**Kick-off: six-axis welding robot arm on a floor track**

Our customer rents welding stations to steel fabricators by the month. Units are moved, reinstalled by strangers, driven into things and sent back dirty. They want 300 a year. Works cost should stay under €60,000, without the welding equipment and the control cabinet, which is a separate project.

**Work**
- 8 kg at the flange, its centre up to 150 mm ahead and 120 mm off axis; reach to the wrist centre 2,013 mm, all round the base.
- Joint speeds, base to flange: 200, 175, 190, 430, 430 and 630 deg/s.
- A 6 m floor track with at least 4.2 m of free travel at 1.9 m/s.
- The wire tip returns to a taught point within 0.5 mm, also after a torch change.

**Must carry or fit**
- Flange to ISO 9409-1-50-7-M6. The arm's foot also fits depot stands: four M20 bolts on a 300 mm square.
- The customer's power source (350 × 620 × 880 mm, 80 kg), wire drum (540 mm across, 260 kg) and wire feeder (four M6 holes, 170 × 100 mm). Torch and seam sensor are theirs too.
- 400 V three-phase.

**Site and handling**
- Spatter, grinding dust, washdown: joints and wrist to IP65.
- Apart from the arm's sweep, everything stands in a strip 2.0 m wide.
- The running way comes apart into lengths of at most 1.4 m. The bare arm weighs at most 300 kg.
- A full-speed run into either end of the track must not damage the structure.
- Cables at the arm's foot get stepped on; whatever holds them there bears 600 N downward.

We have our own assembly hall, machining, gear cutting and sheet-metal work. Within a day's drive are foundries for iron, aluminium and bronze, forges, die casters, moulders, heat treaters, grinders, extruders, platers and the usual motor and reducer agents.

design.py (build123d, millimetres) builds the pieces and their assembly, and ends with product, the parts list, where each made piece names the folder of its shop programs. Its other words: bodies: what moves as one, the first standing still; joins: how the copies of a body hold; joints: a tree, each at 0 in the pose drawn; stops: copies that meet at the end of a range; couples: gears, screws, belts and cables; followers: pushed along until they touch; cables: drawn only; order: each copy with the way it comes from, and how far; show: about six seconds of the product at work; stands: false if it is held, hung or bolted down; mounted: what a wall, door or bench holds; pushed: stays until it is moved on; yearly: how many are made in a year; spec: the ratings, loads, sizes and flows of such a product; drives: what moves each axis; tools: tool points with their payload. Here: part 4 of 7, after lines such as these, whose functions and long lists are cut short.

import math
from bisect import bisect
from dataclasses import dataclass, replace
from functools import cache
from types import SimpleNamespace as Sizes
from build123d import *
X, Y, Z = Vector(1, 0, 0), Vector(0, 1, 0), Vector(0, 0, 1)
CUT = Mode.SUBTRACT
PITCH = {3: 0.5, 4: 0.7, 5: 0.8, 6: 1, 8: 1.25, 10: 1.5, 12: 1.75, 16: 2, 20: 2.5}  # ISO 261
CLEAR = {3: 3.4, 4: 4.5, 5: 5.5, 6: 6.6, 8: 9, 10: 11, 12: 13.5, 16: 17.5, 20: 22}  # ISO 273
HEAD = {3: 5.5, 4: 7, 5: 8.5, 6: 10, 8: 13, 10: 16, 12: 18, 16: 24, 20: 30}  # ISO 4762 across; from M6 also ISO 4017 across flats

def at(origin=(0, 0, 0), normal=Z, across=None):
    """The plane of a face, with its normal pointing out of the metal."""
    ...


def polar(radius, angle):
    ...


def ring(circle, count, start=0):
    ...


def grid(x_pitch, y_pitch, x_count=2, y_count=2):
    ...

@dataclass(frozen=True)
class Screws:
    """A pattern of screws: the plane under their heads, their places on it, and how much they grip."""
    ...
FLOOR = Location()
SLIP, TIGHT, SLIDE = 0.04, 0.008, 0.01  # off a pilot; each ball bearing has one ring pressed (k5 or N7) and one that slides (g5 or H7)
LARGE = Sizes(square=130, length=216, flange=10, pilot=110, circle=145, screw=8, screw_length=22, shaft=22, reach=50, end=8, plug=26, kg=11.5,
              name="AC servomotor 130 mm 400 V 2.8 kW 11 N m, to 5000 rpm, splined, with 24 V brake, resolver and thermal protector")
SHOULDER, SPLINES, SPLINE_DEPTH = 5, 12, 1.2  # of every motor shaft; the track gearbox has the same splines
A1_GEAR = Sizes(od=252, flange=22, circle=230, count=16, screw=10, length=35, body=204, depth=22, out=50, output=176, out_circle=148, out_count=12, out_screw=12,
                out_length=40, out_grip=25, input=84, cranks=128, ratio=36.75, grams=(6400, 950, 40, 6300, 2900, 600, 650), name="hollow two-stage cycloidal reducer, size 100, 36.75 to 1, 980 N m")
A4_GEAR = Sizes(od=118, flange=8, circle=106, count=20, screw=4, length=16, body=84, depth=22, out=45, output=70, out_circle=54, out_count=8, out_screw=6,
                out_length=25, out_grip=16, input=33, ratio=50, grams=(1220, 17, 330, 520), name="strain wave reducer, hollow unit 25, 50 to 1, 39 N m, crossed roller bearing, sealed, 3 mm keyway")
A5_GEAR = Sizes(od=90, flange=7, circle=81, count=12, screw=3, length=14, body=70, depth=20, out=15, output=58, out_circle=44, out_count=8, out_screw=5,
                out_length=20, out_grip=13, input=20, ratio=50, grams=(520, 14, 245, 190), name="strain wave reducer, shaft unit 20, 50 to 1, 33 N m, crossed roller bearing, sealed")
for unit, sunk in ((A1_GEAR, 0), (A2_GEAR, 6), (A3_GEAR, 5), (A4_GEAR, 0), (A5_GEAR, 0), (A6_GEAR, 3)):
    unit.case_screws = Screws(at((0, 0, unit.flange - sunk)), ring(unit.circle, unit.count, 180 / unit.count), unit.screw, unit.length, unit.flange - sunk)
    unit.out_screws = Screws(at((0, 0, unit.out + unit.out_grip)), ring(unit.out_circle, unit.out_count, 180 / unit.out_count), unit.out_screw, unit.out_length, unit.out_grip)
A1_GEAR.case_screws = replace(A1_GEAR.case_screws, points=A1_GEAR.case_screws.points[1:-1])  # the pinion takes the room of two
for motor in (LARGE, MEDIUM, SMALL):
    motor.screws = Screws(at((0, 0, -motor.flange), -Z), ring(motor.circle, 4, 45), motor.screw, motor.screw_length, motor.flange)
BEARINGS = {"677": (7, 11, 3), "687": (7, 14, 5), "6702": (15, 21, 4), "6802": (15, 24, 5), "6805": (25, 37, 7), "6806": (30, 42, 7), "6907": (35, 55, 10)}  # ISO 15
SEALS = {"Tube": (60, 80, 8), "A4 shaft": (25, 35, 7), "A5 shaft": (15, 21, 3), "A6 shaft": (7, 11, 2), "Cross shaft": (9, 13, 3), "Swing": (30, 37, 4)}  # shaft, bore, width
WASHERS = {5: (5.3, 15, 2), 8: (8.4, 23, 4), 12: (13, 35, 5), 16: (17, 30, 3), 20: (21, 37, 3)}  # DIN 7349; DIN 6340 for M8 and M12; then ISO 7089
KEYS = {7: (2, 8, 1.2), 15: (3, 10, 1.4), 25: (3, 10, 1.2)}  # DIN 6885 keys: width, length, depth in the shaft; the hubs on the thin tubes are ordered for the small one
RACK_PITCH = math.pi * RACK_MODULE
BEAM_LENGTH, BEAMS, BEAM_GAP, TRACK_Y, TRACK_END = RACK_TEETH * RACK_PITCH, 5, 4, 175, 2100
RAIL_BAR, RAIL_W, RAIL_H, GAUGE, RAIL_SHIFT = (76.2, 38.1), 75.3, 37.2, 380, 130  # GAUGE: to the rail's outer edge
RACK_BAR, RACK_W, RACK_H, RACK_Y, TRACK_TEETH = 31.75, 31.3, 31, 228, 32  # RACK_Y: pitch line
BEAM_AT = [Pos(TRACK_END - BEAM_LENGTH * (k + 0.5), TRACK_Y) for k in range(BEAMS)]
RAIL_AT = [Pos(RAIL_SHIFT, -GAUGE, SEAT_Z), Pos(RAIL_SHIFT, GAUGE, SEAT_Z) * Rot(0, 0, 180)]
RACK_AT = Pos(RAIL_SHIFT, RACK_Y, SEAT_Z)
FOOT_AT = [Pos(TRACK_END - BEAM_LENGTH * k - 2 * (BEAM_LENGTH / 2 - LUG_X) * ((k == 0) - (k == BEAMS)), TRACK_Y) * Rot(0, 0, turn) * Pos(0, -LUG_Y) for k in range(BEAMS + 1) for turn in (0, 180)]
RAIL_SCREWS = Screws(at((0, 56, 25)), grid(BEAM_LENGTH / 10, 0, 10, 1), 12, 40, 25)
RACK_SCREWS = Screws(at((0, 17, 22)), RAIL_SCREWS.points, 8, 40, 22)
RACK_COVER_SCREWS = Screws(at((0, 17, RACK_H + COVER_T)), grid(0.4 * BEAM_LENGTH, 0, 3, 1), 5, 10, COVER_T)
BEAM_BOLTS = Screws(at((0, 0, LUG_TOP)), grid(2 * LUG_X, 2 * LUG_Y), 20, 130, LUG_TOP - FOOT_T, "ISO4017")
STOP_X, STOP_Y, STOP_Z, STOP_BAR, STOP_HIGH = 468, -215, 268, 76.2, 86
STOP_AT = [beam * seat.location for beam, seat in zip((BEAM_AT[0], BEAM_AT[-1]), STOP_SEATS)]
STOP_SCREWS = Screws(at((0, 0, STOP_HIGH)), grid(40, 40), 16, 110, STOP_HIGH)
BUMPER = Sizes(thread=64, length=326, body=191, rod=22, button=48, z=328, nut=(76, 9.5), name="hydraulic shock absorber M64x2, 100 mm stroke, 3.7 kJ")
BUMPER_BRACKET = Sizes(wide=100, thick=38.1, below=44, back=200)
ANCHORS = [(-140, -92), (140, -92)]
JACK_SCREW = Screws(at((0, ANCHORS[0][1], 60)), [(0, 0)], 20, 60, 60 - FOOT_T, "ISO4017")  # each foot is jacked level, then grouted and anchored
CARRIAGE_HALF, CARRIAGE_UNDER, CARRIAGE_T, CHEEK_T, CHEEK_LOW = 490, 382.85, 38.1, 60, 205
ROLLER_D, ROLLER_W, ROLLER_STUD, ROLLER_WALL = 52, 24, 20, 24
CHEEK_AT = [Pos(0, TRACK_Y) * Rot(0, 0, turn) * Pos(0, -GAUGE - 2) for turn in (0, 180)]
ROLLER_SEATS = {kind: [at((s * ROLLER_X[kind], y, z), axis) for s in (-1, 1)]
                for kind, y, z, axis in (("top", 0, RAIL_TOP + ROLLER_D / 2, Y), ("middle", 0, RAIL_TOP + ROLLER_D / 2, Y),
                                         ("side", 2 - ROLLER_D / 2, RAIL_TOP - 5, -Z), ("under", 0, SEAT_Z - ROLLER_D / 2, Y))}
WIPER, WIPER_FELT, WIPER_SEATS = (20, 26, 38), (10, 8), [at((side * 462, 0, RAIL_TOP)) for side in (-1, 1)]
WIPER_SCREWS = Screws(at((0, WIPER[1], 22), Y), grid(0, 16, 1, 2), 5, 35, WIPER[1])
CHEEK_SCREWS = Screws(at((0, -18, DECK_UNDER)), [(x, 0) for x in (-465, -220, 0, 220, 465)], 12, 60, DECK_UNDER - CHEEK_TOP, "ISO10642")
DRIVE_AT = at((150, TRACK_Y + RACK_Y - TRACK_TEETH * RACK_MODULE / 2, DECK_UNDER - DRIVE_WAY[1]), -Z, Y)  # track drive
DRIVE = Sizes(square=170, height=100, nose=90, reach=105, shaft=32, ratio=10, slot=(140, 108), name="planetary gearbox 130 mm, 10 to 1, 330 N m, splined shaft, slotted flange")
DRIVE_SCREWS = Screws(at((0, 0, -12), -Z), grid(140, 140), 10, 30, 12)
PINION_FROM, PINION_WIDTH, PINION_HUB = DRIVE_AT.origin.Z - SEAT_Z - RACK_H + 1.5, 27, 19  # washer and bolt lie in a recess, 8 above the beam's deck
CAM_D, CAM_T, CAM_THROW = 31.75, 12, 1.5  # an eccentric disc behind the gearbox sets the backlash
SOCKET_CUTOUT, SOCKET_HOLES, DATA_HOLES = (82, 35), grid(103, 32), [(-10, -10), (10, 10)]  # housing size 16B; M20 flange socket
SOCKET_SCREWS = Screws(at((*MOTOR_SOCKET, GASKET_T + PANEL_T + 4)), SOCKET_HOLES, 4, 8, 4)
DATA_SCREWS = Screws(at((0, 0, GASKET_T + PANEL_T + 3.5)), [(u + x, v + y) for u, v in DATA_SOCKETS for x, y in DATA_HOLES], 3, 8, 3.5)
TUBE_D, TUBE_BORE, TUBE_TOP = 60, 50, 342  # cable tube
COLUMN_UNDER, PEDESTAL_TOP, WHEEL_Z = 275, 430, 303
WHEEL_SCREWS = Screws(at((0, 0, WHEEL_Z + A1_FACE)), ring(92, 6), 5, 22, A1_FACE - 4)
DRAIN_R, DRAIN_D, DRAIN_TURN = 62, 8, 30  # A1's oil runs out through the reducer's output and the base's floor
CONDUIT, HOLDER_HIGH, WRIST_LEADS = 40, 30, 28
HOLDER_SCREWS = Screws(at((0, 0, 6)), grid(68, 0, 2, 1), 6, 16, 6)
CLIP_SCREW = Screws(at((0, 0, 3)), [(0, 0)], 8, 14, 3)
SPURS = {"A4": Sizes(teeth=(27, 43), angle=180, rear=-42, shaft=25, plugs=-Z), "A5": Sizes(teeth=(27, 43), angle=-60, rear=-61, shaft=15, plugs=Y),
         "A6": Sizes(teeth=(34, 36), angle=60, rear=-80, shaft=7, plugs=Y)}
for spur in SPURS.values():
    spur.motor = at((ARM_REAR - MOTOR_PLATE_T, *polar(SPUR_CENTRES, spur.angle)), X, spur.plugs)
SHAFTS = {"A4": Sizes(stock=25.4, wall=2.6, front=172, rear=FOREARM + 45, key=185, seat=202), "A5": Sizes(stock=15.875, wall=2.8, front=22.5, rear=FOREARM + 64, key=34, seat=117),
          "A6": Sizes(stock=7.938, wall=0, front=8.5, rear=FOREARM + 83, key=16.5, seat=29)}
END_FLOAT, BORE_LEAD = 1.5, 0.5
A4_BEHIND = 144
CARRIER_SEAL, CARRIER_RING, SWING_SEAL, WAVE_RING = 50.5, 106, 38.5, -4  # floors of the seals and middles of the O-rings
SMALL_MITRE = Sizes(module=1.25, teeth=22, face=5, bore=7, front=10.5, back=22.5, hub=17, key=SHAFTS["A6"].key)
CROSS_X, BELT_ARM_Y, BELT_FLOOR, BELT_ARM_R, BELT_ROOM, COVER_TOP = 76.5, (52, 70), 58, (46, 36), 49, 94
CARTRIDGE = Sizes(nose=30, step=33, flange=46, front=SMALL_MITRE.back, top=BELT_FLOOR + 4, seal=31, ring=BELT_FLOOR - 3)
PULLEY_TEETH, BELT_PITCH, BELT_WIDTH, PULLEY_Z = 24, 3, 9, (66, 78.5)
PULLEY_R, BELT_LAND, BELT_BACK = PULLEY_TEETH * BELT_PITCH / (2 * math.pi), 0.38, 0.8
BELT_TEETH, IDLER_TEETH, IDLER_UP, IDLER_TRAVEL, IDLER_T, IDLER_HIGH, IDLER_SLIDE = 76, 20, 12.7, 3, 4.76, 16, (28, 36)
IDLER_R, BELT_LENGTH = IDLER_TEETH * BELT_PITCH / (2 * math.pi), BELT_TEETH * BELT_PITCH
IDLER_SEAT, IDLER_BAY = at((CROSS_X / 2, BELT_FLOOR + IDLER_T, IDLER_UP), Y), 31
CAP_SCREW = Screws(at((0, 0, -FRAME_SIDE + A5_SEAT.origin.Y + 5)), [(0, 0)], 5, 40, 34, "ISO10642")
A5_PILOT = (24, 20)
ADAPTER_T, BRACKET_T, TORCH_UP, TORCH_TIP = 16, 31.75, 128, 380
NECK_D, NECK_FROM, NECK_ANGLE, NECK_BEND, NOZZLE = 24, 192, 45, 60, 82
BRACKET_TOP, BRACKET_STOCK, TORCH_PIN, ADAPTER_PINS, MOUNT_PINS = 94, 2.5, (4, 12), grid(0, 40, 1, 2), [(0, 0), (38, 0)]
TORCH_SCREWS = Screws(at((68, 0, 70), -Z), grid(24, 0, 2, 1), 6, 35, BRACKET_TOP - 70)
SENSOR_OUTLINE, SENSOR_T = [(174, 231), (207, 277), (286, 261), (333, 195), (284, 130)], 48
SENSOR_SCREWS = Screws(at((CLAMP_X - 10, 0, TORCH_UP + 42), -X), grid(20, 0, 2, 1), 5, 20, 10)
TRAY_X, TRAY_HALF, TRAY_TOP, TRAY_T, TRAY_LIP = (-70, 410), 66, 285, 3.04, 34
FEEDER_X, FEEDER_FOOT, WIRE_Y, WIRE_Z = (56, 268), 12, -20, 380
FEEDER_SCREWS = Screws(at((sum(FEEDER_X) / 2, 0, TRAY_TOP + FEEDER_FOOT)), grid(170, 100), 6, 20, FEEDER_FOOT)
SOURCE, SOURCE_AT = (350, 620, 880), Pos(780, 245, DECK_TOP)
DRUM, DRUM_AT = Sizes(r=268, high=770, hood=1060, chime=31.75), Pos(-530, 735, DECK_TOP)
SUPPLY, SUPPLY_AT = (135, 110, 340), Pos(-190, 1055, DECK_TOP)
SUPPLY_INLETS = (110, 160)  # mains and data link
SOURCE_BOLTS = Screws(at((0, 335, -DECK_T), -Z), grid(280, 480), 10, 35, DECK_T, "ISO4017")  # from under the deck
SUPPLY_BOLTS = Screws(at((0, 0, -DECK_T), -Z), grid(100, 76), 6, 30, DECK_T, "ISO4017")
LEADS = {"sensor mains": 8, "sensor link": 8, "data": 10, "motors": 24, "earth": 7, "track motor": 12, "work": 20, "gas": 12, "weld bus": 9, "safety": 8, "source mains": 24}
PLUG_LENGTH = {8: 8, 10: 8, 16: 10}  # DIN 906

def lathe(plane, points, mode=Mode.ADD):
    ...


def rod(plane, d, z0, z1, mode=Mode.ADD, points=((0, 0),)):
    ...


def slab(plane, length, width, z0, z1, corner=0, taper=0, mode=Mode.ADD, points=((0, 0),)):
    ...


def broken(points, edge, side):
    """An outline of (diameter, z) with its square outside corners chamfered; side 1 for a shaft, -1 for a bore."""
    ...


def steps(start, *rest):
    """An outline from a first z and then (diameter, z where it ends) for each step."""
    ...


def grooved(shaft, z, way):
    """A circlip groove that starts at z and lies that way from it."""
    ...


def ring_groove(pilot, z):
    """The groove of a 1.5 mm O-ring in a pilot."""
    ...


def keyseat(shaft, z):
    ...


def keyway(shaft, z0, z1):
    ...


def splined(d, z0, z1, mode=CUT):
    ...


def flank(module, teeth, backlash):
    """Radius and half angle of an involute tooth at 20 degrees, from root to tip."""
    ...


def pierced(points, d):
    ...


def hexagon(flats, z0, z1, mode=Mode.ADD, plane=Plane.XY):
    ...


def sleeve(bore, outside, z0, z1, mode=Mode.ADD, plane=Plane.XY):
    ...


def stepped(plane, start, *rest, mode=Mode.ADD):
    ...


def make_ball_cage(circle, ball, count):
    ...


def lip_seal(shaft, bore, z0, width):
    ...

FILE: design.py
def make_mitre_gear(gear):
    """The cone's apex is the origin, the hub lies toward +Z and a tooth on +X."""
    r, lean = gear.module * gear.teeth / 2, math.sqrt(0.5)
    inner, root = 1 - gear.face * lean / r, 1.2 * gear.module * lean
    side = [polar(radius, angle) for radius, angle in flank(gear.module, gear.teeth / lean, 0.07 * gear.module)]
    heel = [Vector(r + (h - r / lean) * lean, w, r - (h - r / lean) * lean) for h, w in side + [(h, -w) for h, w in side[::-1]]]
    tooth = Solid.make_loft([Wire.make_polygon([p * k for p in heel]) for k in (inner + 0.004, 0.996)], True)
    toe, rim, nose = (2 * inner * (r - root), inner * (r + root)), r + root + 1.5, 1.17 * gear.bore
    with BuildPart() as mitre:
        lathe(Plane.XY, [(gear.bore + 0.03, gear.front), (toe[0] - 2 * abs(gear.front - toe[1]) - 3, gear.front), toe, (2 * (r - root), r + root), (2 * (r - root) - 3, rim),
                         *steps(rim, (gear.hub, gear.back - 0.5), (nose, gear.back)), (gear.bore + 0.03, gear.back)])
        add([Rot(0, 0, 360 * k / gear.teeth) * tooth for k in range(gear.teeth)])
        keyway(gear.bore, gear.front - 1, gear.back)
    return mitre.part


BELT_TOOTH = [(-1.1, 0), (-0.88, 0.55), (-0.35, 1.15), (0.35, 1.15), (0.88, 0.55), (1.1, 0)]  # HTD 3M: along the belt, depth


def toothed_rim(teeth):
    (low, high), r = PULLEY_Z, teeth * BELT_PITCH / (2 * math.pi)
    with BuildSketch(Plane.XY.offset(low)) as outline:
        Polygon(*[polar(r - BELT_LAND - 1.1 * depth, 360 * k / teeth + math.degrees(1.12 * u / r)) for k in range(teeth) for u, depth in BELT_TOOTH], align=None)
    extrude(outline.sketch, high - low)
    for z in (low, high - 1.1):
        rod(Plane.XY, round(2 * r + 3), z, z + 1.1)


def make_pulley():
    low, high = PULLEY_Z
    with BuildPart() as pulley:
        toothed_rim(PULLEY_TEETH)
        stepped(Plane.XY, CARTRIDGE.top, (9.2, CARTRIDGE.top + 0.5), (16, low))
        rod(Plane.XY, SMALL_MITRE.bore + 0.03, CARTRIDGE.top, high, CUT)
        keyway(SMALL_MITRE.bore, CARTRIDGE.top, high)
    return pulley.part


def make_idler_wheel():
    with BuildPart() as wheel:
        toothed_rim(IDLER_TEETH)
        stepped(Plane.XY, PULLEY_Z[0], (8.06, PULLEY_Z[1] - 2), (12, PULLEY_Z[1]), mode=CUT)
    return wheel.part


def make_idler_hub():
    low = IDLER_SEAT.origin.Y
    with BuildPart() as hub:
        stepped(Plane.XY, low, (11, PULLEY_Z[0] - 0.3), (8, PULLEY_Z[1] - 1.7), (11, low + IDLER_HIGH))
        rod(Plane.XY, 5.3, low, low + IDLER_HIGH, CUT)
    return hub.part


def belt_line(outside=0):
    """The pitch line, or a line that far outside it: from the first pulley along the straight span, round the second and over the idler."""
    lift = math.degrees(math.atan2(IDLER_UP, CROSS_X / 2) - math.asin((PULLEY_R - IDLER_R) / math.hypot(IDLER_UP, CROSS_X / 2)))
    wraps = [((CROSS_X / 2, 0), PULLEY_R, (90, 0, lift - 90)), ((0, -IDLER_UP), IDLER_R, (lift - 90, -90, -90 - lift)), ((-CROSS_X / 2, 0), PULLEY_R, (-90 - lift, 180, 90))]
    arcs = [Edge.make_three_point_arc(*(Vector(centre) + polar(r + outside, a) for a in angles)) for centre, r, angles in wraps]
    return [edge for before, arc in zip(arcs[-1:] + arcs, arcs) for edge in (Edge.make_line(before @ 1, arc @ 0), arc)]


def belt_point(line, s, depth):
    """The point that lies s along the pitch line, and that far inside it."""
    s = s % BELT_LENGTH * sum(edge.length for edge in line) / BELT_LENGTH
    for edge in line:
        if s <= edge.length:
            return edge @ (s / edge.length) + (edge % (s / edge.length)).cross(Z) * depth
        s -= edge.length


def make_belt(start):
    line = belt_line()
    with BuildPart() as belt:
        with BuildSketch():
            make_face(belt_line(BELT_BACK))
            Polygon(*[belt_point(line, start + k * BELT_PITCH + u, BELT_LAND + depth) for k in range(BELT_TEETH) for u, depth in BELT_TOOTH][::-1], align=None, mode=CUT)
        extrude(amount=BELT_WIDTH / 2, both=True)
    return belt.part


def make_cable_clip(d):
    """A P-clip: the screw goes through the origin, and the cable runs along Y beside it."""
    with BuildPart() as clip:
        sleeve(d, d + 5, -10, 10, plane=at(clip_eye(d), Y))
        slab(Plane.XY, d / 2 + 23, 20, 0, CLIP_SCREW.grip, points=[(d / 4 + 1.5, 0)])
        rod(Plane.XY, CLEAR[CLIP_SCREW.size], 0, CLIP_SCREW.grip, CUT)
    return clip.part


def clip_eye(d):
    return d / 2 + 13, 0, d / 2 + 3.2


def make_conduit_holder():
    with BuildPart() as holder:
        slab(Plane.XY, 84, 24, 0, HOLDER_SCREWS.grip, 8)
        slab(at((0, 0, HOLDER_HIGH), Y), CONDUIT + 14, 2 * HOLDER_HIGH - 2, -11, 11, 22)
        rod(at((0, 0, HOLDER_HIGH), Y), CONDUIT, -12, 12, CUT)
        rod(Plane.XY, CLEAR[HOLDER_SCREWS.size], 0, HOLDER_SCREWS.grip, CUT, HOLDER_SCREWS.points)
    return holder.part


def make_motor_socket():
    with BuildPart() as socket:
        slab(Plane.XY, 113, 43, 0, SOCKET_SCREWS.grip, 4)
        slab(Plane.XY, 93, 43, 0, 29, 4)
        slab(Plane.XY, SOCKET_CUTOUT[0] - 4, SOCKET_CUTOUT[1] - 1, -12, 0, 3)
        slab(Plane.XY, *SOCKET_CUTOUT, 10, 29, 2, mode=CUT)
        rod(Plane.XY, 2.5, 10, 20, points=grid(6.5, 6.5, 10, 4))
        rod(Plane.XY, CLEAR[SOCKET_SCREWS.size], 0, SOCKET_SCREWS.grip, CUT, SOCKET_HOLES)
    return socket.part


def make_data_socket(poles):
    with BuildPart() as socket:
        slab(Plane.XY, 27, 27, 0, DATA_SCREWS.grip, 3)
        rod(Plane.XY, 19.5, -14, 20)
        rod(Plane.XY, 16, 8, 20, CUT)
        rod(Plane.XY, 1, 8, 15, points=ring(10, poles))
        rod(Plane.XY, CLEAR[DATA_SCREWS.size], 0, DATA_SCREWS.grip, CUT, DATA_HOLES)
    return socket.part


# ================================================================ motors: flange at z = 0, shaft toward +Z
def motor_inside(motor):
    """Bore of the case, journal, and where stator, brake and resolver lie along it."""
    span = lambda a, b: (-round(a * motor.length), -round(b * motor.length))
    return Sizes(bore=motor.circle - HEAD[motor.screw] - 7, journal=motor.shaft + 6, stator=span(0.56, 0.1), brake=span(0.8, 0.66), resolver=span(0.95, 0.86),
                 balls=span(0.61, 0.04), ball=motor.shaft / 2)


def plug_mouth(motor, side):
    return Vector(motor.square / 2 + 0.9 * motor.plug, side * 0.6 * motor.plug, 1.7 * motor.plug - 0.62 * motor.length)


def make_motor_case(motor):
    inside, cap = motor_inside(motor), -round(0.7 * motor.length)
    with BuildPart() as case:
        with BuildSketch(Plane.XY.offset(cap)):
            Rectangle(motor.square - 2, motor.square - 2)
            with PolarLocations(motor.circle / 2 + 15, 4, 45):  # grooves that let a key reach the screws
                SlotCenterToCenter(30, HEAD[motor.screw] + 3, mode=CUT)
        extrude(amount=-cap - motor.flange)
        slab(Plane.XY, motor.square, motor.square, -motor.flange, 0, motor.square / 10)
        lathe(Plane.XY, [(0, cap), (inside.bore + 2, cap), (inside.bore, inside.brake[0] - 8), (inside.bore - 22, inside.resolver[1] - 4), (inside.bore - 26, -motor.length), (0, -motor.length)])
        stepped(Plane.XY, 0, (motor.pilot - SLIP, 1.5), (motor.pilot - 2.4, 3.5), (motor.pilot - SLIP, 4.5))
        for side in (-1, 1):  # power with brake, and resolver
            mouth = plug_mouth(motor, side)
            stepped(at(mouth), -2.2 * motor.plug, (0.9 * motor.plug, -0.7 * motor.plug), (motor.plug, 0))
            rod(at(mouth - Z * 1.7 * motor.plug, -X), 0.8 * motor.plug, 0, 0.9 * motor.plug + 2)
        stepped(Plane.XY, inside.resolver[0] - 2, (0.5 * inside.bore, inside.brake[0]), (inside.bore - 8, inside.brake[1]),
                (inside.journal + 0.06, inside.stator[0]), (inside.bore, inside.stator[1]), (inside.journal + 0.06, SHOULDER), mode=CUT)
        for z in inside.balls:
            rod(Plane.XY, inside.journal + 2 * inside.ball + 0.12, z - inside.ball / 2 - 0.03, z + inside.ball / 2 + 0.03, CUT)
        rod(Plane.XY, CLEAR[motor.screw], -motor.flange, 0, CUT, motor.screws.points)
    return case.part


def make_motor_stator(motor):
    inside = motor_inside(motor)
    (z0, z1), d, head = inside.stator, inside.bore, motor.square / 9
    with BuildPart() as stator:
        lathe(Plane.XY, steps(z0, (d - 6, z0 + head), (d, z1 - head), (d - 6, z1)) + steps(z1, (0.64 * d, z1 - head), (0.58 * d, z0 + head), (0.64 * d, z0)))
    return stator.part


def make_motor_rotor(motor):
    inside = motor_inside(motor)
    (z0, z1), head, collar = inside.stator, motor.square / 9, inside.journal + 6
    with BuildPart() as rotor:
        stepped(Plane.XY, inside.resolver[0], (0.25 * inside.bore, inside.brake[0]), (inside.journal, z0 + 0.05), (collar, z0 + head), (0.58 * inside.bore - 1, z1 - head),
                (collar, z1 - 0.05), (inside.journal, SHOULDER))
        splined(motor.shaft, SHOULDER, motor.reach, Mode.ADD)
        rod(Plane.XY, motor.end, motor.reach - 3 * motor.end, motor.reach, CUT)
    return rotor.part


def make_motor_brake(motor):
    inside = motor_inside(motor)
    (z0, z1), d = inside.brake, inside.bore - 8
    with BuildPart() as brake:  # end plate, friction disc, armature and magnet
        lathe(Plane.XY, steps(z0, (d - 4, z0 + 3), (d - 16, z0 + 7), (d - 4, z0 + 11), (d, z1)) + steps(z1, (inside.journal + 6, z0 + 7), (inside.journal + 0.4, z0 + 3), (inside.journal + 6, z0)))
    return brake.part


def make_motor_balls(motor):
    inside = motor_inside(motor)
    return make_ball_cage(inside.journal + inside.ball + 0.06, inside.ball, 8)


def make_motor_resolver(motor):
    inside = motor_inside(motor)
    with BuildPart() as resolver:
        sleeve(0.25 * inside.bore + 0.6, 0.5 * inside.bore, *inside.resolver)
    return resolver.part


# ================================================================ cycloidal reducers
def cycloid_inside(unit):
    """Bore of the case, and where planets, main bearings, discs and the output plate lie along it."""
    low, high = 9 - unit.depth, unit.out - 19
    wide, middle = round(0.24 * (high - low)), (low + high) / 2
    return Sizes(bore=unit.body - 24, low=low, high=high, wide=wide, bearings=(low, high - wide), discs=[(low + wide + 0.5, middle - 0.5), (middle + 0.5, high - wide - 0.5)],
                 sun=unit.input if unit is A1_GEAR else unit.input - 10, hole=TUBE_D + 12 if unit is A1_GEAR else 16, throw=1.3, pin=unit.body / 14, post=unit.body / 9)


def case_holes(unit):
    screws = unit.case_screws
    rod(Plane.XY, CLEAR[unit.screw], 0, unit.flange, CUT, screws.points)
    if screws.grip < unit.flange:
        rod(Plane.XY, HEAD[unit.screw] + 1, screws.grip, unit.flange, CUT, screws.points)


def output_holes(unit):
    rod(Plane.XY, unit.out_screw, unit.out - (unit.out_length - unit.out_grip) - 2, unit.out, CUT, unit.out_screws.points)


def make_cycloid_case(unit):
    inside = cycloid_inside(unit)
    with BuildPart() as case:
        outside = steps(inside.low, (unit.body - SLIP, -7), (unit.body - 3.2, -4.2), (unit.body - SLIP, 0), (unit.od, unit.flange), (unit.body, unit.out - 5))
        lathe(Plane.XY, broken(outside, 1, 1) + steps(unit.out - 5, (inside.bore + 8, unit.out - 13), (inside.bore, inside.low)))
        case_holes(unit)
    return case.part


def make_cycloid_bearings(unit):
    inside = cycloid_inside(unit)
    with BuildPart() as pair:
        with BuildSketch(Plane.XZ):
            with Locations(*[(inside.bore / 2 - 6, z + inside.wide / 2) for z in inside.bearings]):
                Circle(4)
                with Locations((-4.5, 0), (4.5, 0)):
                    Rectangle(3, inside.wide - 0.1)
        revolve(axis=Axis.Z)
    return pair.part


def make_cycloid_seal(unit):
    bore = cycloid_inside(unit).bore
    return lip_seal(bore - 6, bore + 8, unit.out - 5, -8)


def make_cycloid_output(unit):
    inside = cycloid_inside(unit)
    seat, (first, second) = inside.bore - 24.06, inside.bearings
    with BuildPart() as carrier:
        rod(Plane.XY, seat, first, first + inside.wide)
        rod(Plane.XY, inside.post, first, second, points=ring(unit.cranks, 3, 60))
        stepped(Plane.XY, second, (seat, inside.high), (inside.bore - 6, unit.out - 4.5), (unit.output - SLIP, unit.out))
        rod(Plane.XY, inside.pin, inside.low, inside.high, CUT, ring(unit.cranks, 3))
        stepped(Plane.XY, first, (inside.hole + 0.06, first + 3), (inside.hole + 7, first + 7), mode=CUT)
        if unit is A1_GEAR:
            stepped(Plane.XY, first, (TUBE_D + 0.2, unit.out - 10), (TUBE_D + 3.2, unit.out - 7.2), (TUBE_D + 0.2, unit.out), mode=CUT)
            rod(Plane.XY, DRAIN_D, second, unit.out, CUT, [polar(DRAIN_R, -DRAIN_TURN)])
        output_holes(unit)
    return carrier.part


def make_cycloid_discs(unit):
    inside = cycloid_inside(unit)
    with BuildPart() as discs:
        for side, (z0, z1) in zip((1, -1), inside.discs):
            with BuildSketch(at((side * inside.throw, 0, z0))):
                Circle(inside.bore / 2 - inside.throw - 0.2)
                pierced([(0, 0)], inside.hole + 4)
                pierced(ring(unit.cranks, 3), inside.pin + 8)
                pierced(ring(unit.cranks, 3, 60), inside.post + 2 * inside.throw + 1)
            extrude(amount=z1 - z0)
    return discs.part


def make_cycloid_cranks(unit):
    inside, places = cycloid_inside(unit), ring(unit.cranks, 3)
    with BuildPart() as cranks:
        rod(Plane.XY, inside.pin, -unit.depth, inside.high, points=places)
        rod(Plane.XY, unit.cranks - inside.sun - 0.4, -unit.depth, inside.low - 1, points=places)
        for side, (z0, z1) in zip((1, -1), inside.discs):
            rod(at((side * inside.throw, 0, 0)), inside.pin + 8, z0, z1, points=places)
    return cranks.part


def make_cycloid_input(unit, motor=None, motor_z=None):
    inside = cycloid_inside(unit)
    nose = [(inside.sun, inside.low - 0.05), (inside.hole, inside.low + 3.05), (inside.hole + 6, inside.low + 6.5)]
    with BuildPart() as sun:
        if motor:
            stepped(Plane.XY, motor_z + SHOULDER, (unit.input, motor_z + motor.reach + 10), *nose)
            splined(motor.shaft, motor_z + SHOULDER, motor_z + motor.reach + 2)
        else:
            face = COLUMN_UNDER - WHEEL_SCREWS.joint.origin.Z
            stepped(Plane.XY, face, (104 - SLIP, -unit.depth - 1), *nose)
            rod(Plane.XY, TUBE_D + 4, face, unit.out, CUT)
            rod(Plane.XY, WHEEL_SCREWS.size, face, -unit.depth - 1, CUT, WHEEL_SCREWS.points)
    return sun.part


# ================================================================ strain wave reducers
def rollers(unit, play=0):
    """The section of the crossed rollers between case and output."""
    return [(unit.output + 0.3 + 2 * x, unit.out - 8.5 + y) for x, y in ring(4.4 + play, 4)]


def make_wave_case(unit):
    top = unit.out - (5 if unit is A4_GEAR else 2)
    with BuildPart() as case:
        outside = broken(steps(-unit.depth, (unit.body - SLIP, 0), (unit.od, unit.flange), (unit.body, top)), 0.5, 1)
        lathe(Plane.XY, outside + steps(top, (unit.output + 0.6, 12 - unit.depth), (unit.output - 7.6, 2 - unit.depth), (unit.input + 0.06, -unit.depth)))
        lathe(Plane.XY, rollers(unit), CUT)
        ring_groove(unit.body, WAVE_RING)
        case_holes(unit)
    return case.part


def make_wave_rollers(unit):
    with BuildPart() as bearing:
        lathe(Plane.XY, rollers(unit))
    return bearing.part


def make_wave_output(unit):
    under = unit.out - 12
    with BuildPart() as output:
        rod(Plane.XY, unit.output - SLIP, under, unit.out)
        sleeve(unit.output - 10, unit.output - 8, 3 - unit.depth, under)  # flexspline
        lathe(Plane.XY, rollers(unit, 0.1), CUT)
        output_holes(unit)
        if unit is A4_GEAR:
            rod(Plane.XY, unit.input + 0.06, under, unit.out, CUT)
        if unit is A5_GEAR:
            stepped(Plane.XY, under + 1.5, (CAP_SCREW.size, CAP_SCREW.joint.origin.Z), (A5_PILOT[0], unit.out), mode=CUT)
    return output.part

def make_wave_generator(unit, gear=None, apex=None):
    """With a mitre gear whose apex lies that far below the seat, it has a keyed stub; without, a keyed bore."""
    cam = [(unit.input, 2.05 - unit.depth), (unit.input + 6, 4 - unit.depth), (unit.output - 10.1, 11 - unit.depth), (unit.input + 6, unit.out - 12.05)]
    with BuildPart() as generator:
        if gear:
            stepped(Plane.XY, gear.front - 2 - apex, (gear.bore + TIGHT, gear.back - apex), *cam)
            grooved(gear.bore, gear.front - apex, -1)
            keyseat(gear.bore, gear.key - apex)
        else:
            shaft, end = SPURS["A4"].shaft, SHAFTS["A4"].seat - A4_BEHIND - 2
            stepped(Plane.XY, 1 - unit.depth, *cam, (unit.input, end))
            stepped(Plane.XY, -unit.depth, (22, SHAFTS["A4"].front - A4_BEHIND - END_FLOAT), (shaft + SLIDE, end), mode=CUT)
            keyway(shaft, SHAFTS["A4"].key - A4_BEHIND - 6 - END_FLOAT, end)
    return generator.part


# ================================================================ track gearbox
def make_gearbox_case():
    back = -DRIVE.height
    with BuildPart() as case:
        stepped(Plane.XY, back, (120, 0), (DRIVE.nose, DRIVE.reach))
        slab(Plane.XY, DRIVE.square, DRIVE.square, -DRIVE_SCREWS.grip, 0, 14)
        slab(Plane.XY, LARGE.square, LARGE.square, back, back + 16, 13)
        stepped(Plane.XY, back, (LARGE.pilot, back + 6), (36.06, -44), (104, -4), (50.06, DRIVE.reach), mode=CUT)
        with BuildSketch():
            with Locations(*DRIVE_SCREWS.points):
                SlotCenterToCenter(2 * CAM_THROW, CLEAR[DRIVE_SCREWS.size])
        extrude(amount=-DRIVE_SCREWS.grip, mode=CUT)
        rod(Plane.XY, LARGE.screw, back, back + 16, CUT, LARGE.screws.points)
    return case.part


def make_gearbox_output():
    end = PINION_FROM + PINION_HUB - 1
    with BuildPart() as carrier:
        stepped(Plane.XY, -38, (100, -4.05), (50, DRIVE.reach + 0.05), (58, DRIVE.reach + 3), (40, PINION_FROM))
        splined(DRIVE.shaft, PINION_FROM, end, Mode.ADD)
        rod(Plane.XY, 12.2, -38, -12, CUT)
        rod(Plane.XY, 12, end - 28, end, CUT)
    return carrier.part


def make_gearbox_input():
    start = SHOULDER - DRIVE.height
    with BuildPart() as sun:
        stepped(Plane.XY, start, (36, -43.95), (44, -38.05), (12, -14))
        splined(LARGE.shaft, start, LARGE.reach + 2 - DRIVE.height)
    return sun.part


# ================================================================ welding equipment, bought as units
TORCH_AXIS, WIRE_AXIS = at((0, 0, TORCH_UP), X), at((0, WIRE_Y, WIRE_Z), X)
NOZZLE_AXIS = at((TORCH_TIP, 0, 0), Vector(-polar(1, NECK_ANGLE)[0], 0, polar(1, NECK_ANGLE)[1]))
FEEDER_SIDE, FEEDER_LOW, ROLLS = at((sum(FEEDER_X) / 2, WIRE_Y, WIRE_Z), -Y), TRAY_TOP + FEEDER_FOOT, grid(80, 47.3)
OUTLET, PLUG_END, ROLL_GROOVE = 310, 457, 46.2  # the grooves leave 1.1 for the 1.2 mm wire, which lifts the sprung pressure arms
GUARD_SCREWS = Screws(FEEDER_SIDE.offset(21), [(-48, -66), (48, -66)], 4, 10, 3)


def make_torch_mount():
    """The collision sensor that carries the torch."""
    with BuildPart() as mount:
        lathe(TORCH_AXIS, [(0, 85), *broken(steps(85, (66, 108), (62, 112), (66, 126)), 1.5, 1), (52, 135), (0, 135)])
        slab(at((80, 0, TORCH_SCREWS.joint.origin.Z)), 64, BRACKET_T, 0, 18, 4)
        rod(TORCH_SCREWS.joint, TORCH_SCREWS.size, 0, -13, CUT, TORCH_SCREWS.points)
        rod(TORCH_SCREWS.joint, TORCH_PIN[0] + SLIDE, 0, -TORCH_PIN[1] / 2 - 1, CUT, MOUNT_PINS)
        rod(at((119, 0, TORCH_UP), Y), 9, -35, 35)
        rod(TORCH_AXIS, 24, 85, 103, CUT)
    return mount.part


def make_torch_body():
    with BuildPart() as body:
        lathe(TORCH_AXIS, [(0, 14), (26, 14), (26, 25), (50, 25), (56, 30), (56, 85), (24, 85), (24, 101), (0, 101)])
        slab(at((80, 0, TORCH_SCREWS.joint.origin.Z)), 64, BRACKET_T, 0, 18, 4, mode=CUT)
        for y, z in ring(2, 4, 45):  # sunk screws of the sleeve
            rod(at((38, 0, TORCH_UP), Vector(0, y, z)), 5, 26, 29, CUT)
    return body.part


def make_torch_boot():
    with BuildPart() as boot:
        stepped(TORCH_AXIS, -70, *[(26 + k // 2 - 3 * (k % 2), 7 * k - 63) for k in range(11)], (34, 14))
    return boot.part


def make_torch_socket():
    with BuildPart() as socket:
        lathe(TORCH_AXIS, [(0, 135), *broken(steps(135, (42, 166), (34, 175)), 1.5, 1), (0, 175)])
        hexagon(34, 175, NECK_FROM, plane=TORCH_AXIS)
        stepped(at((149, 0, TORCH_UP)), 18, (8, 40), (20, 50))  # wire clamp
        rod(TORCH_AXIS, 20, NECK_FROM - 18, NECK_FROM, CUT)
    return socket.part


def make_torch_neck():
    knee, end = Vector(TORCH_TIP - TORCH_UP / math.tan(math.radians(NECK_ANGLE)), 0, TORCH_UP), NOZZLE_AXIS.offset(NOZZLE + 10).origin
    with BuildPart() as neck:
        with BuildLine():
            FilletPolyline((NECK_FROM, 0, TORCH_UP), knee, end, radius=NECK_BEND)
        with BuildSketch(TORCH_AXIS.offset(NECK_FROM)):
            Circle(NECK_D / 2)
        sweep()
        rod(TORCH_AXIS, 20, NECK_FROM - 16, NECK_FROM)
        stepped(NOZZLE_AXIS, 3, (8, 34), (14, NOZZLE - 16), (22, NOZZLE), (30, NOZZLE + 30))  # contact tip, diffuser and nozzle seat
    return neck.part


def make_nozzle_insulator():
    with BuildPart() as insulator:
        sleeve(NECK_D, 29, NOZZLE + 30, NOZZLE + 40, plane=NOZZLE_AXIS)
    return insulator.part


def make_gas_nozzle():
    with BuildPart() as nozzle:
        lathe(NOZZLE_AXIS, [(19, 0), (24, 0), (27, 14), (27, NOZZLE - 20), (31, NOZZLE - 17), (31, NOZZLE), (22, NOZZLE), (22, 14)])
    return nozzle.part


SENSOR_TOP = Vector(SENSOR_OUTLINE[1]) - Vector(SENSOR_OUTLINE[0])
SENSOR_PLUGS = at((SENSOR_OUTLINE[0][0] + SENSOR_TOP.X / 2, 0, SENSOR_OUTLINE[0][1] + SENSOR_TOP.Y / 2), Vector(-SENSOR_TOP.Y, 0, SENSOR_TOP.X))


def make_seam_sensor():
    with BuildPart() as sensor:
        with BuildSketch(Plane.XZ) as outline:
            Polygon(*SENSOR_OUTLINE[::-1], align=None)
            fillet(vertices(), 4)
        extrude(amount=SENSOR_T / 2, both=True)
        chamfer(sensor.edges().group_by(Axis.Y)[0] + sensor.edges().group_by(Axis.Y)[-1], 2)
        window = Plane(sensor.faces().filter_by(GeomType.PLANE).sort_by_distance((312, 0, 160))[0])
        guard = at(window.origin, window.z_dir)
        slab(guard, SENSOR_T + 2, 80, -6, 6, 2)  # holder of the spatter glass
        slab(guard, 26, 56, -2, 6, 4, mode=CUT)
        for _, v in grid(0, 56, 1, 2):
            rod(at(guard.from_local_coords((0, v)), Y), 6, -SENSOR_T / 2 - 3, SENSOR_T / 2 + 3)
        slab(SENSOR_SCREWS.seat, 34, 58, -SENSOR_SCREWS.grip, 0, 4, points=[(0, -20)])
        rod(SENSOR_SCREWS.seat, CLEAR[SENSOR_SCREWS.size], -SENSOR_SCREWS.grip, 0, CUT, SENSOR_SCREWS.points)
        for d, high in ((15, 26), (11, 50)):
            rod(SENSOR_PLUGS, d, 0, high, points=grid(0, 17, 1, 3))
    return sensor.part


def make_feeder_foot():
    with BuildPart() as foot:
        slab(FEEDER_SCREWS.joint, FEEDER_X[1] - FEEDER_X[0], 2 * TRAY_HALF - 12, 0, FEEDER_FOOT, 5)
        rod(FEEDER_SCREWS.joint, CLEAR[FEEDER_SCREWS.size], 0, FEEDER_FOOT, CUT, FEEDER_SCREWS.points)
    return foot.part


def make_feeder_frame():
    long, low = FEEDER_X[1] - FEEDER_X[0], FEEDER_LOW - WIRE_Z
    with BuildPart() as frame:
        with BuildSketch(FEEDER_SIDE.offset(-20)):
            with Locations((0, low)):
                RectangleRounded(long, 40 - low, 6, align=(Align.CENTER, Align.MIN))
            with Locations((0, 48)):  # pressure arms
                RectangleRounded(long - 44, 36, 14)
        extrude(amount=38)
        rod(FEEDER_SIDE, 64, -8, 18, CUT, ROLLS)
        rod(FEEDER_SIDE, 8, -19.5, -8, CUT, ROLLS)
        rod(GUARD_SCREWS.joint, GUARD_SCREWS.size, -9, 0, CUT, GUARD_SCREWS.points)
        for side in (-1, 1):  # pressure knobs
            stepped(at(FEEDER_SIDE.origin + X * side * (long / 2 - 12)), 38, (10, 62), (22, 104), (16, 110))
        stepped(FEEDER_SIDE, -150, (70, -62), (84, -20))  # motor and gearhead
        stepped(WIRE_AXIS, FEEDER_X[0] - 50, (16, FEEDER_X[0] - 22), (20, FEEDER_X[0]))
        stepped(WIRE_AXIS, FEEDER_X[1], (46, FEEDER_X[1] + 10), (32, OUTLET), (24, OUTLET + 14))
        rod(WIRE_AXIS, 2, FEEDER_X[0] - 50, OUTLET + 14, CUT)
        slab(FEEDER_SIDE, long, 1.5, 15, 18, mode=CUT, points=[(0, 12)])
        slab(FEEDER_SIDE, 1.5, 54, 15, 18, mode=CUT, points=[(0, 39)])
        rod(FEEDER_SIDE, 9, 18, 21, points=[(side * x, y) for side in (-1, 1) for x, y in ((10, 54), (88, -14), (88, -62))])
    return frame.part


def make_feed_roll():
    with BuildPart() as roll:
        stepped(Plane.XY, -10, (8, 0), (47, 7.4), (ROLL_GROOVE, 8.6), (47, 18), (16, 25))
    return roll.part


def make_feeder_guard():
    with BuildPart() as guard:
        slab(FEEDER_SIDE, 112, 54, 18, 21, 3, points=[(0, -46)])
        rod(GUARD_SCREWS.joint, CLEAR[GUARD_SCREWS.size], 0, GUARD_SCREWS.grip, CUT, GUARD_SCREWS.points)
    return guard.part


def make_torch_plug():
    with BuildPart() as plug:
        lathe(WIRE_AXIS, [(24, OUTLET), (46, OUTLET), (50, OUTLET + 4), (50, OUTLET + 26), (44, OUTLET + 30), (52, OUTLET + 40), (48, OUTLET + 90), (36, PLUG_END - 14), (38, PLUG_END - 10),
                          (36, PLUG_END), (0, PLUG_END), (0, OUTLET + 16), (24, OUTLET + 16)])
        rod(WIRE_AXIS, 2, OUTLET, PLUG_END, CUT)
        rod(at((OUTLET, WIRE_Y, WIRE_Z), -Y), 7, 11, 30, CUT, [(x, side * z) for side in (-1, 1) for x, z in ((50, 16), (124, 11))])  # wells of the shell's screws
    return plug.part


def source_side(front):
    """The power source seen from its side, from that depth backward; its top leans back."""
    _, deep, high = SOURCE
    return [(front, 0), (deep, 0), (deep, high), (front + 50, high), (front, high - 260)]


SOURCE_FRONT, SOURCE_SOCKETS = at((0, 0, 0), -Y), [(70, 450), (125, 450), (70, 280), (125, 280), (70, 110), (125, 110)]
SOURCE_REAR, SOURCE_INLETS = at((0, SOURCE[1], 0), Y), {"gas": (-60, -160), "source mains": (60, -160), "weld bus": (-60, -260), "safety": (0, -260)}
SOURCE_SLOPE, BEZEL, SOURCE_BAYS, SOURCE_SEAMS = at((0, 30, 776), Vector(0, -260, 50)), 22, (110, 280, 450, 624), (195, 365, 528)


def make_source_case():
    wide, deep, high = SOURCE
    with BuildPart() as case:
        with BuildSketch(Plane.YZ):
            Polygon(*source_side(50), align=None)
        extrude(amount=wide / 2, both=True)
        fillet(case.edges().filter_by(Axis.Y).group_by(Axis.Z)[-1], 16)
        louvres = [(deep / 2 + 20 + y, middle + z) for middle, rows in ((460, 31), (115, 10)) for y, z in grid(150, 14, 3, rows)]
        for x in (-wide / 2, wide / 2 - 4):
            slab(Plane.YZ, 96, 6, x, x + 4, mode=CUT, points=louvres)
        slab(at((0, 122, high)), 200, 24, -25, 0, 6, mode=CUT)  # grip
        rod(SOURCE_BOLTS.joint, SOURCE_BOLTS.size, 0, -2 * SOURCE_BOLTS.size, CUT, SOURCE_BOLTS.points)
        for name, point in SOURCE_INLETS.items():
            rod(SOURCE_REAR, LEADS[name] + 12, 0, 20, points=[point])
    return case.part


@cache
def source_chassis():
    wide, _, high = SOURCE
    with BuildPart(mode=Mode.PRIVATE) as chassis:
        with BuildSketch(Plane.YZ):
            Polygon(*source_side(BEZEL), align=None)
            Polygon(*source_side(50), align=None, mode=CUT)
        extrude(amount=wide / 2 - 10, both=True)
        slab(Plane.XY, wide, 400, 20, high - 12, mode=Mode.INTERSECT)
    return chassis.part


def make_source_panel():
    """The plate behind the bezel, with the controls, the breaker and the sockets."""
    with BuildPart() as panel:
        add(source_chassis())
        controls = SOURCE_SLOPE.offset(-BEZEL)
        slab(controls, 54, 28, 0, 4, 2, points=[(-65, 42), (5, 42)])  # displays
        slab(controls, 14, 12, 0, 4, 2, points=[*((x + 15, -52) for x, _ in grid(38, 0, 6, 1)), *((x + 85, y + 30) for x, y in grid(24, 24, 3, 2)), *((-122, y) for _, y in grid(0, 28, 1, 4))])
        rod(controls, 34, 0, 18, points=[(10, -10)])
        slab(SOURCE_FRONT, 56, 30, -BEZEL - 10, -10, 3, points=[(122, 645)])  # breaker
        rod(SOURCE_FRONT, 12, -BEZEL - 10, -18, points=[(58, 640)])
        rod(SOURCE_FRONT, 32, -BEZEL, 0, points=SOURCE_SOCKETS)
    return panel.part


def make_source_front():
    wide, _, high = SOURCE
    edge = wide / 2 - 16
    with BuildPart() as front:
        with BuildSketch(Plane.YZ):
            Polygon(*source_side(0), align=None)
            Polygon(*source_side(50), align=None, mode=CUT)
        extrude(amount=wide / 2, both=True)
        fillet(front.edges().filter_by(Axis.Y).group_by(Axis.Z)[-1], 16)
        for plane, rise, thick in ((at((0, 100, high), -Y), 20, 50), (at((0, 0, SOURCE_SEAMS[2] + 30), -Z), 16, 26)):  # crown and bumper
            with BuildSketch(plane):
                with BuildLine():
                    ThreePointArc((edge, 0), (0, rise), (-edge, 0))
                    Line((-edge, 0), (edge, 0))
                make_face()
            extrude(amount=thick)
        add(source_chassis(), mode=CUT)
        slab(SOURCE_SLOPE, wide - 62, 156, -BEZEL - 1, 1, 10, mode=CUT)
        slab(SOURCE_FRONT, 124, 120, -BEZEL - 16, 1, 8, mode=CUT, points=[(95, z) for z in SOURCE_BAYS])
        slab(SOURCE_FRONT, 165, 6, -18, 1, mode=CUT, points=[(-62, middle + z) for middle in SOURCE_BAYS for _, z in grid(0, 13, 1, 12 if middle < SOURCE_SEAMS[2] else 10)])
        for z in SOURCE_SEAMS:
            slab(SOURCE_FRONT, wide, 3, -3, 0, mode=CUT, points=[(0, z)])
            slab(SOURCE_FRONT, 6, 3, -50, 0, mode=CUT, points=[(side * wide / 2, z) for side in (-1, 1)])
        rod(SOURCE_SLOPE, 9, -8, 1, CUT, grid(2 * edge, 150))  # wells of the screws
        rod(SOURCE_FRONT, 9, -8, 10, CUT, [(side * (edge - 8), SOURCE_SEAMS[2] + 17) for side in (-1, 1)])
    return front.part


def make_wire_drum():
    with BuildPart() as drum:
        lathe(Plane.XY, [(0, 0), *steps(0, (2 * DRUM.r - 12, DRUM.chime), (2 * DRUM.r - 8, DRUM.high - DRUM.chime), (2 * DRUM.r - 12, DRUM.high)), *steps(DRUM.high, (2 * DRUM.r - 20, DRUM.high - 200), (300, 10)), (0, 10)])
    return drum.part


def make_drum_chimes():
    with BuildPart() as chimes:
        for z in (0, DRUM.high - DRUM.chime):
            lathe(at((0, 0, z)), [(2 * DRUM.r - 12, 0), *broken(steps(0, (2 * DRUM.r + 4, 12), (2 * DRUM.r - 2, 20), (2 * DRUM.r + 4, DRUM.chime)), 1.4, 1), (2 * DRUM.r - 12, DRUM.chime)])
    return chimes.part


def make_drum_hood():
    outside = [(2 * DRUM.r - 8, DRUM.high), (2 * DRUM.r - 16, DRUM.high + 22), (2 * DRUM.r - 90, DRUM.high + 50), (170, DRUM.hood - 24), (120, DRUM.hood), (12, DRUM.hood)]
    with BuildPart() as hood:
        lathe(Plane.XY, outside + [(max(d - 8, 12), z - 3 * (z > DRUM.high)) for d, z in outside[::-1]])
        for proud, corners in ((5, ((110, 868), (48, 1012))), (14, ((100, 880), (94, 898)))):  # inspection flap and its grip
            with BuildPart():
                with BuildSketch(Plane.XZ):
                    Polygon(*corners, *((-x, z) for x, z in corners[::-1]), align=None)
                    fillet(vertices(), (corners[1][1] - corners[0][1]) / 7)
                extrude(amount=DRUM.r)
                lathe(Plane.XY, [(d + 2 * proud, z) for d, z in outside[2:4]] + [(d - 4, z) for d, z in outside[3:1:-1]], Mode.INTERSECT)
        sleeve(12, 26, DRUM.hood, DRUM.hood + 40)
        lathe(Plane.XY, steps(DRUM.high - 25, (2 * DRUM.r - 21, DRUM.high), (2 * DRUM.r - 12, DRUM.high + 3)) + steps(DRUM.high + 3, (2 * DRUM.r - 27, DRUM.high - 25)))  # skirt
    return hood.part


def make_sensor_supply():
    wide, deep, high = SUPPLY
    with BuildPart() as box:
        slab(Plane.XY, wide, deep, 0, high, 6)
        face = at((0, -deep / 2, high / 2), -Y)
        slab(face, 70, 80, 0, 8, 4, points=[(0, 70)])
        rod(face, 22, 0, 16, points=[(x, -50) for x in (-28, 0, 28)])
        rod(at((wide / 2, 0, 0), X), 18, 0, 14, points=[(0, z) for z in SUPPLY_INLETS])
        rod(SUPPLY_BOLTS.joint, SUPPLY_BOLTS.size, 0, -2 * SUPPLY_BOLTS.size, CUT, SUPPLY_BOLTS.points)
    return box.part


# ================================================================ parts list: what each piece is, which body carries it and where
PIECES, PLACES, BODIES, SCREWS, UNITS = {}, {}, {}, {}, {}
ORANGE, BLACK, DARK = "#f2600c paint", "#17181a paint", "#303436 paint"
IRON, CAST_ALLOY, ALLOY, STEEL, GEAR_STEEL, SHAFT_STEEL = "ductile iron", "aluminium A356", "aluminium 6061-T6", "mild steel S235", "case-hardening steel 16MnCr5", "alloy steel 42CrMo4"
STRONG_STEEL = "structural steel S355"
# Every screw and nut goes on with thread locker, which also seals the holes that go through. The forearm's seam and the motor plate are
# closed with liquid sealant; the two flat gaskets are drawn uncompressed, and their screws squeeze them by a fifth
SHARES = {"A5 rotor": ["A5 rotor with A4"], "A6 shaft": ["A6 shaft with A5"], "A6 rotor": ["A6 rotor with A4", "A6 rotor with A5"]}


def listed(name, entry, homes):
    """homes: for each body, the place or the places of the copies on it."""
    PIECES[name], PLACES[name] = entry, []
    for body, places in homes.items() if isinstance(homes, dict) else homes:
        for place in places if isinstance(places, list) else [places]:
            PLACES[name].append(place)
            BODIES.setdefault(body, []).append(f"{name}-{len(PLACES[name])}")


def made(name, material, finish, homes, **more):
    listed(name, {"folder": name.lower().replace(" ", "_"), "material": material, "finish": finish, **more}, homes)


def bought(name, sold_as, homes, finish=None, material=None, grams=None, **more):
    listed(name, {"bought": sold_as, **{key: value for key, value in (("finish", finish), ("material", material), ("grams", grams)) if value}, **more}, homes)


def threads(plane, points, size, depth, male=False, pitch=None):
    ends = [[[round(v, 3) for v in plane.from_local_coords((x, y, z))] for z in (0, -depth)] for x, y in points]
    return [{"male": male, "d": size, "pitch": pitch or PITCH[size], "from": a, "to": b} for a, b in ends]


def screwed(name, screws, homes, finish="blackened steel", where=lambda place: True):
    SCREWS[name] = screws
    own = {"material": "steel 10.9", "threads": threads(at((0, 0, -9)), [(0, 0)], 16, screws.length - 9, True)} if (screws.kind, screws.size) == ("ISO10642", 16) else {}
    places = {body: list(filter(where, screws.places(*(frames if isinstance(frames, list) else [frames])))) for body, frames in homes.items()}
    bought(name, f"{'countersunk socket screw' if own else screws.kind} M{screws.size}x{screws.length}", places, finish, **own)


def plugs(name, size, pitch, homes):
    bought(name, f"taper screw plug DIN906 M{size}x{pitch}, steel, hexagon socket {size // 2}", homes, "blackened steel", STEEL, threads=threads(Plane.XY, [(0, 0)], size, PLUG_LENGTH[size], True, pitch))


def seals(name, homes):
    """Each has its open side toward the oil."""
    bought(f"{name} seal", "rotary shaft seal {} x {} x {}, type A, {}".format(*SEALS[name], "nbr" if name == "Tube" else "fkm"), homes, "black rubber", "rubber")


def bearing(name, code, inner, outer, flanged=False):
    bore, outside, width = BEARINGS[code]
    sold_as = f"BEARING {code}" if code in ("6802", "6805") else f"{'flanged ' * flanged}deep groove ball bearing {bore} x {outside} x {width}, sealed, clearance C3"
    UNITS[name] = [f"{name} inner ring", f"{name} outer ring"]
    for part, homes in zip(UNITS[name], (inner, outer)):
        bought(part, sold_as, homes, "bright steel", "bearing steel")


def servo(name, motor, seats):
    """seats: for each motor its rotor's body, the body that carries it, its place and how far its rotor is turned."""
    fixed = [(body, place) for _, body, place, _ in seats]
    for k, end in enumerate(("rear", "front")):
        cages = [((SHARES.get(rotor, []) + [body, body])[k], place * Pos(0, 0, motor_inside(motor).balls[k])) for rotor, body, place, _ in seats]
        bought(f"{name} {end} balls", motor.name, cages, "bright steel", "bearing steel")
    for part, finish, material, share in (("case", BLACK, "aluminium", 0.25), ("stator", "copper", "electrical steel", 0.42), ("brake", "grey steel", "steel", 0.12), ("resolver", "copper", "steel", 0.02)):
        bought(f"{name} {part}", motor.name, fixed, finish, material, round(1000 * share * motor.kg))
    bought(f"{name} rotor", motor.name, {rotor: place * Rot(0, 0, turn) for rotor, _, place, turn in seats}, "bright steel", "steel", round(190 * motor.kg),
           threads=threads(at((0, 0, motor.reach)), [(0, 0)], motor.end, 3 * motor.end))
    UNITS[name] = [f"{name} {part}" for part in ("case", "stator", "brake", "resolver", "rear balls", "front balls", "rotor")]


def reducer(axis, unit, case, output, drive, finish, input_threads=(), centre_thread=()):
    """case, output and drive: the body and the place of each; the case's and the output's screws come with it."""
    tapped_holes = {"output": [*threads(at((0, 0, unit.out)), unit.out_screws.points, unit.out_screw, unit.out_length - unit.out_grip + 2), *centre_thread], "input": input_threads}
    parts = [("case", case, finish), ("bearings", case, "bright steel"), ("output", output, "bright steel"), ("input", drive, "bright steel")]
    if hasattr(unit, "cranks"):
        parts[2:3] = [("seal", case, "black rubber"), ("output", output, finish), ("discs", output, "bright steel"), ("cranks", output, "blackened steel")]
    for (part, home, look), grams in zip(parts, unit.grams):
        more = {"threads": tapped_holes[part]} if tapped_holes.get(part) else {}
        bought(f"{axis} reducer {part}", unit.name, home, look, "rubber" if part == "seal" else "alloy steel", grams, **more)
    UNITS[f"{axis} reducer"] = [f"{axis} reducer {part[0]}" for part in parts]
    screwed(f"{axis} case screw", unit.case_screws, case, ORANGE if axis in "A2 A3 A4" else "blackened steel")
    screwed(f"{axis} output screw", unit.out_screws, output, ORANGE if axis in "A2 A3" else "blackened steel")


def on(frame, *planes):
    return frame * planes[0].location if len(planes) == 1 else [frame * plane.location for plane in planes]


def behind(place, wall):
    """The place of a nut on the far side of a wall."""
    return place * Pos(0, 0, -wall) * Rot(180, 0, 0)


def bearing_angle(frame, point):
    local = Plane(frame).to_local_coords(point)
    return math.degrees(math.atan2(local.Y, local.X))


def meshed(frame, teeth, mate, mate_teeth, mitre=False):
    """How far a gear at frame is turned to mesh with its mate. Both have a tooth on X."""
    same_way = 1 if mitre or Plane(frame).z_dir.dot(Plane(mate).z_dir) > 0 else -1
    here, there = (bearing_angle(a, (b * Pos(0, 0, 1)).position) for a, b in ((frame, mate), (mate, frame)))
    return (here + (180 + same_way * there * mate_teeth) / teeth) % (360 / teeth)


def keyed(frame, shaft, z):
    return on(frame, at((shaft / 2 - KEYS[shaft][2], 0, z), X, Z))


def end_screw(size, length, z, kind="ISO4762"):
    return Screws(at((0, 0, z + WASHERS[size][2])), [(0, 0)], size, length, 0, kind)


# ---------------------------------------------------------------- bed
made("Foot plate", STEEL, DARK, {"bed": FOOT_AT})
made("Bed beam", IRON, DARK, {"bed": BEAM_AT})
made("Rail", "steel C45", "bright steel", {"bed": [beam * rail for beam in BEAM_AT for rail in RAIL_AT]})
RACKS = {"bed": [beam * RACK_AT for beam in BEAM_AT]}
made("Rack", "steel C45", "grey steel", RACKS)
made("Rack cover", STEEL, "zinc steel", RACKS)
bought("Floor anchor", "bonded floor anchor M24 with nut and washer", {"bed": [foot * Pos(x, y) for foot in FOOT_AT for x, y in ANCHORS]}, "zinc steel", "steel")
made("End stop", STEEL, DARK, {"bed": STOP_AT})
screwed("Jack screw", JACK_SCREW, {"bed": FOOT_AT}, "zinc steel")
bought("Jack nut", "ISO4032 M20", {"bed": [on(foot, JACK_SCREW.joint) for foot in FOOT_AT]}, "zinc steel")
screwed("Beam bolt", BEAM_BOLTS, {"bed": BEAM_AT}, "zinc steel")
ON_BED = lambda place: place.position.X < TRACK_END  # the last lengths stand out for a further beam
screwed("Rail screw", RAIL_SCREWS, {"bed": PLACES["Rail"]}, "zinc steel", ON_BED)
screwed("Rack screw", RACK_SCREWS, RACKS, "zinc steel", ON_BED)
screwed("Rack cover screw", RACK_COVER_SCREWS, RACKS, "zinc steel")
screwed("Stop screw", STOP_SCREWS, {"bed": STOP_AT})

# ---------------------------------------------------------------- carriage, deck and riser
made("Carriage plate", STEEL, DARK, {"carriage": FLOOR})
BUMPERS = [at((side * CARRIAGE_HALF, TRACK_Y + STOP_Y, BUMPER.z), X * side, Y * side).location for side in (1, -1)]
made("Bumper bracket", STEEL, DARK, {"carriage": BUMPERS})
bought("Bumper", BUMPER.name, {"carriage": BUMPERS}, "blackened steel", "steel", 3200, threads=threads(at((0, 0, BUMPER.body - BUMPER.length)), [(0, 0)], BUMPER.thread, BUMPER.body, True, 2))
bought("Bumper rod", BUMPER.name, {"carriage": BUMPERS}, "chrome", "steel", 800)
bought("Bumper nut", "slotted lock nut M64x2 of the shock absorber", {"carriage": [place * Pos(0, 0, z - BUMPER_BRACKET.back) for z in (BUMPER_BRACKET.thick, -BUMPER.nut[1]) for place in BUMPERS]},
       "blackened steel", "steel", threads=threads(at((0, 0, BUMPER.nut[1])), [(0, 0)], BUMPER.thread, BUMPER.nut[1], pitch=2))
made("Carriage cheek", IRON, ORANGE, {"carriage": CHEEK_AT})
screwed("Cheek screw", CHEEK_SCREWS, {"carriage": CHEEK_AT})
ROLLER_AT = {kind: [place for cheek in CHEEK_AT for place in on(cheek, *seats)] for kind, seats in ROLLER_SEATS.items()}
ECCENTRIC = "NUKRE 52 with eccentric collar and"
ROLLERS = {}  # for each roller's body: its copy and its place
for label, code, places in (("Roller", "NUKR 52 with", ROLLER_AT["top"]), ("Guide roller", ECCENTRIC, ROLLER_AT["middle"] + ROLLER_AT["side"]), ("Under roller", ECCENTRIC, ROLLER_AT["under"])):
    sold_as, homes = f"cam roller {code} M20x1.5 stud, hexagon socket at both ends, needle bearing", {f"{label.lower()} {k + 1}": place for k, place in enumerate(places)}
    bought(f"{label} stud", sold_as, {"carriage": places}, "blackened steel", "bearing steel", 220, threads=threads(at((0, 0, -19)), [(0, 0)], ROLLER_STUD, 21, True, 1.5))
    bought(label, sold_as, homes, "bright steel", "bearing steel", 260)
    ROLLERS.update({body: (BODIES[body][0], place) for body, place in homes.items()})
bought("Roller nut", "ISO4035 M20x1.5", {"carriage": [behind(place, ROLLER_WALL) for places in ROLLER_AT.values() for place in places]}, "zinc steel")
WIPERS, RAIL_WIPER = {"carriage": [place for cheek in CHEEK_AT for place in on(cheek, *WIPER_SEATS)]}, "rail wiper, oiled felt between steel scrapers"
bought("Wiper case", RAIL_WIPER, WIPERS, "blackened steel", "steel")
bought("Wiper felt", RAIL_WIPER, WIPERS, "grey fabric", "felt")
screwed("Wiper screw", WIPER_SCREWS, WIPERS)
GEARBOX = on(FLOOR, DRIVE_AT)
OUTPUT = GEARBOX * Rot(0, 0, (TRACK_END + RAIL_SHIFT - DRIVE_AT.origin.X) / RACK_PITCH % 1 * 360 / TRACK_TEETH)  # turned until a tooth stands in a gap of the rack
bought("Gearbox case", DRIVE.name, {"carriage": GEARBOX}, BLACK, "steel", 10500, threads=threads(at((0, 0, -DRIVE.height), -Z), LARGE.screws.points, LARGE.screw, 16))
bought("Gearbox output", DRIVE.name, {"track pinion": OUTPUT}, "bright steel", "steel", 3800, threads=threads(at((0, 0, PINION_FROM + PINION_HUB - 1)), [(0, 0)], 12, 28))
bought("Gearbox input", DRIVE.name, {"track rotor": GEARBOX}, "bright steel", "steel", 400)
made("Track pinion", GEAR_STEEL, "bright steel", {"track pinion": OUTPUT * Pos(0, 0, PINION_FROM)})
bought("Track pinion washer", "thick washer DIN6340 13 x 35 x 5", {"track pinion": OUTPUT * Pos(0, 0, PINION_FROM + PINION_HUB)}, "zinc steel", "steel")
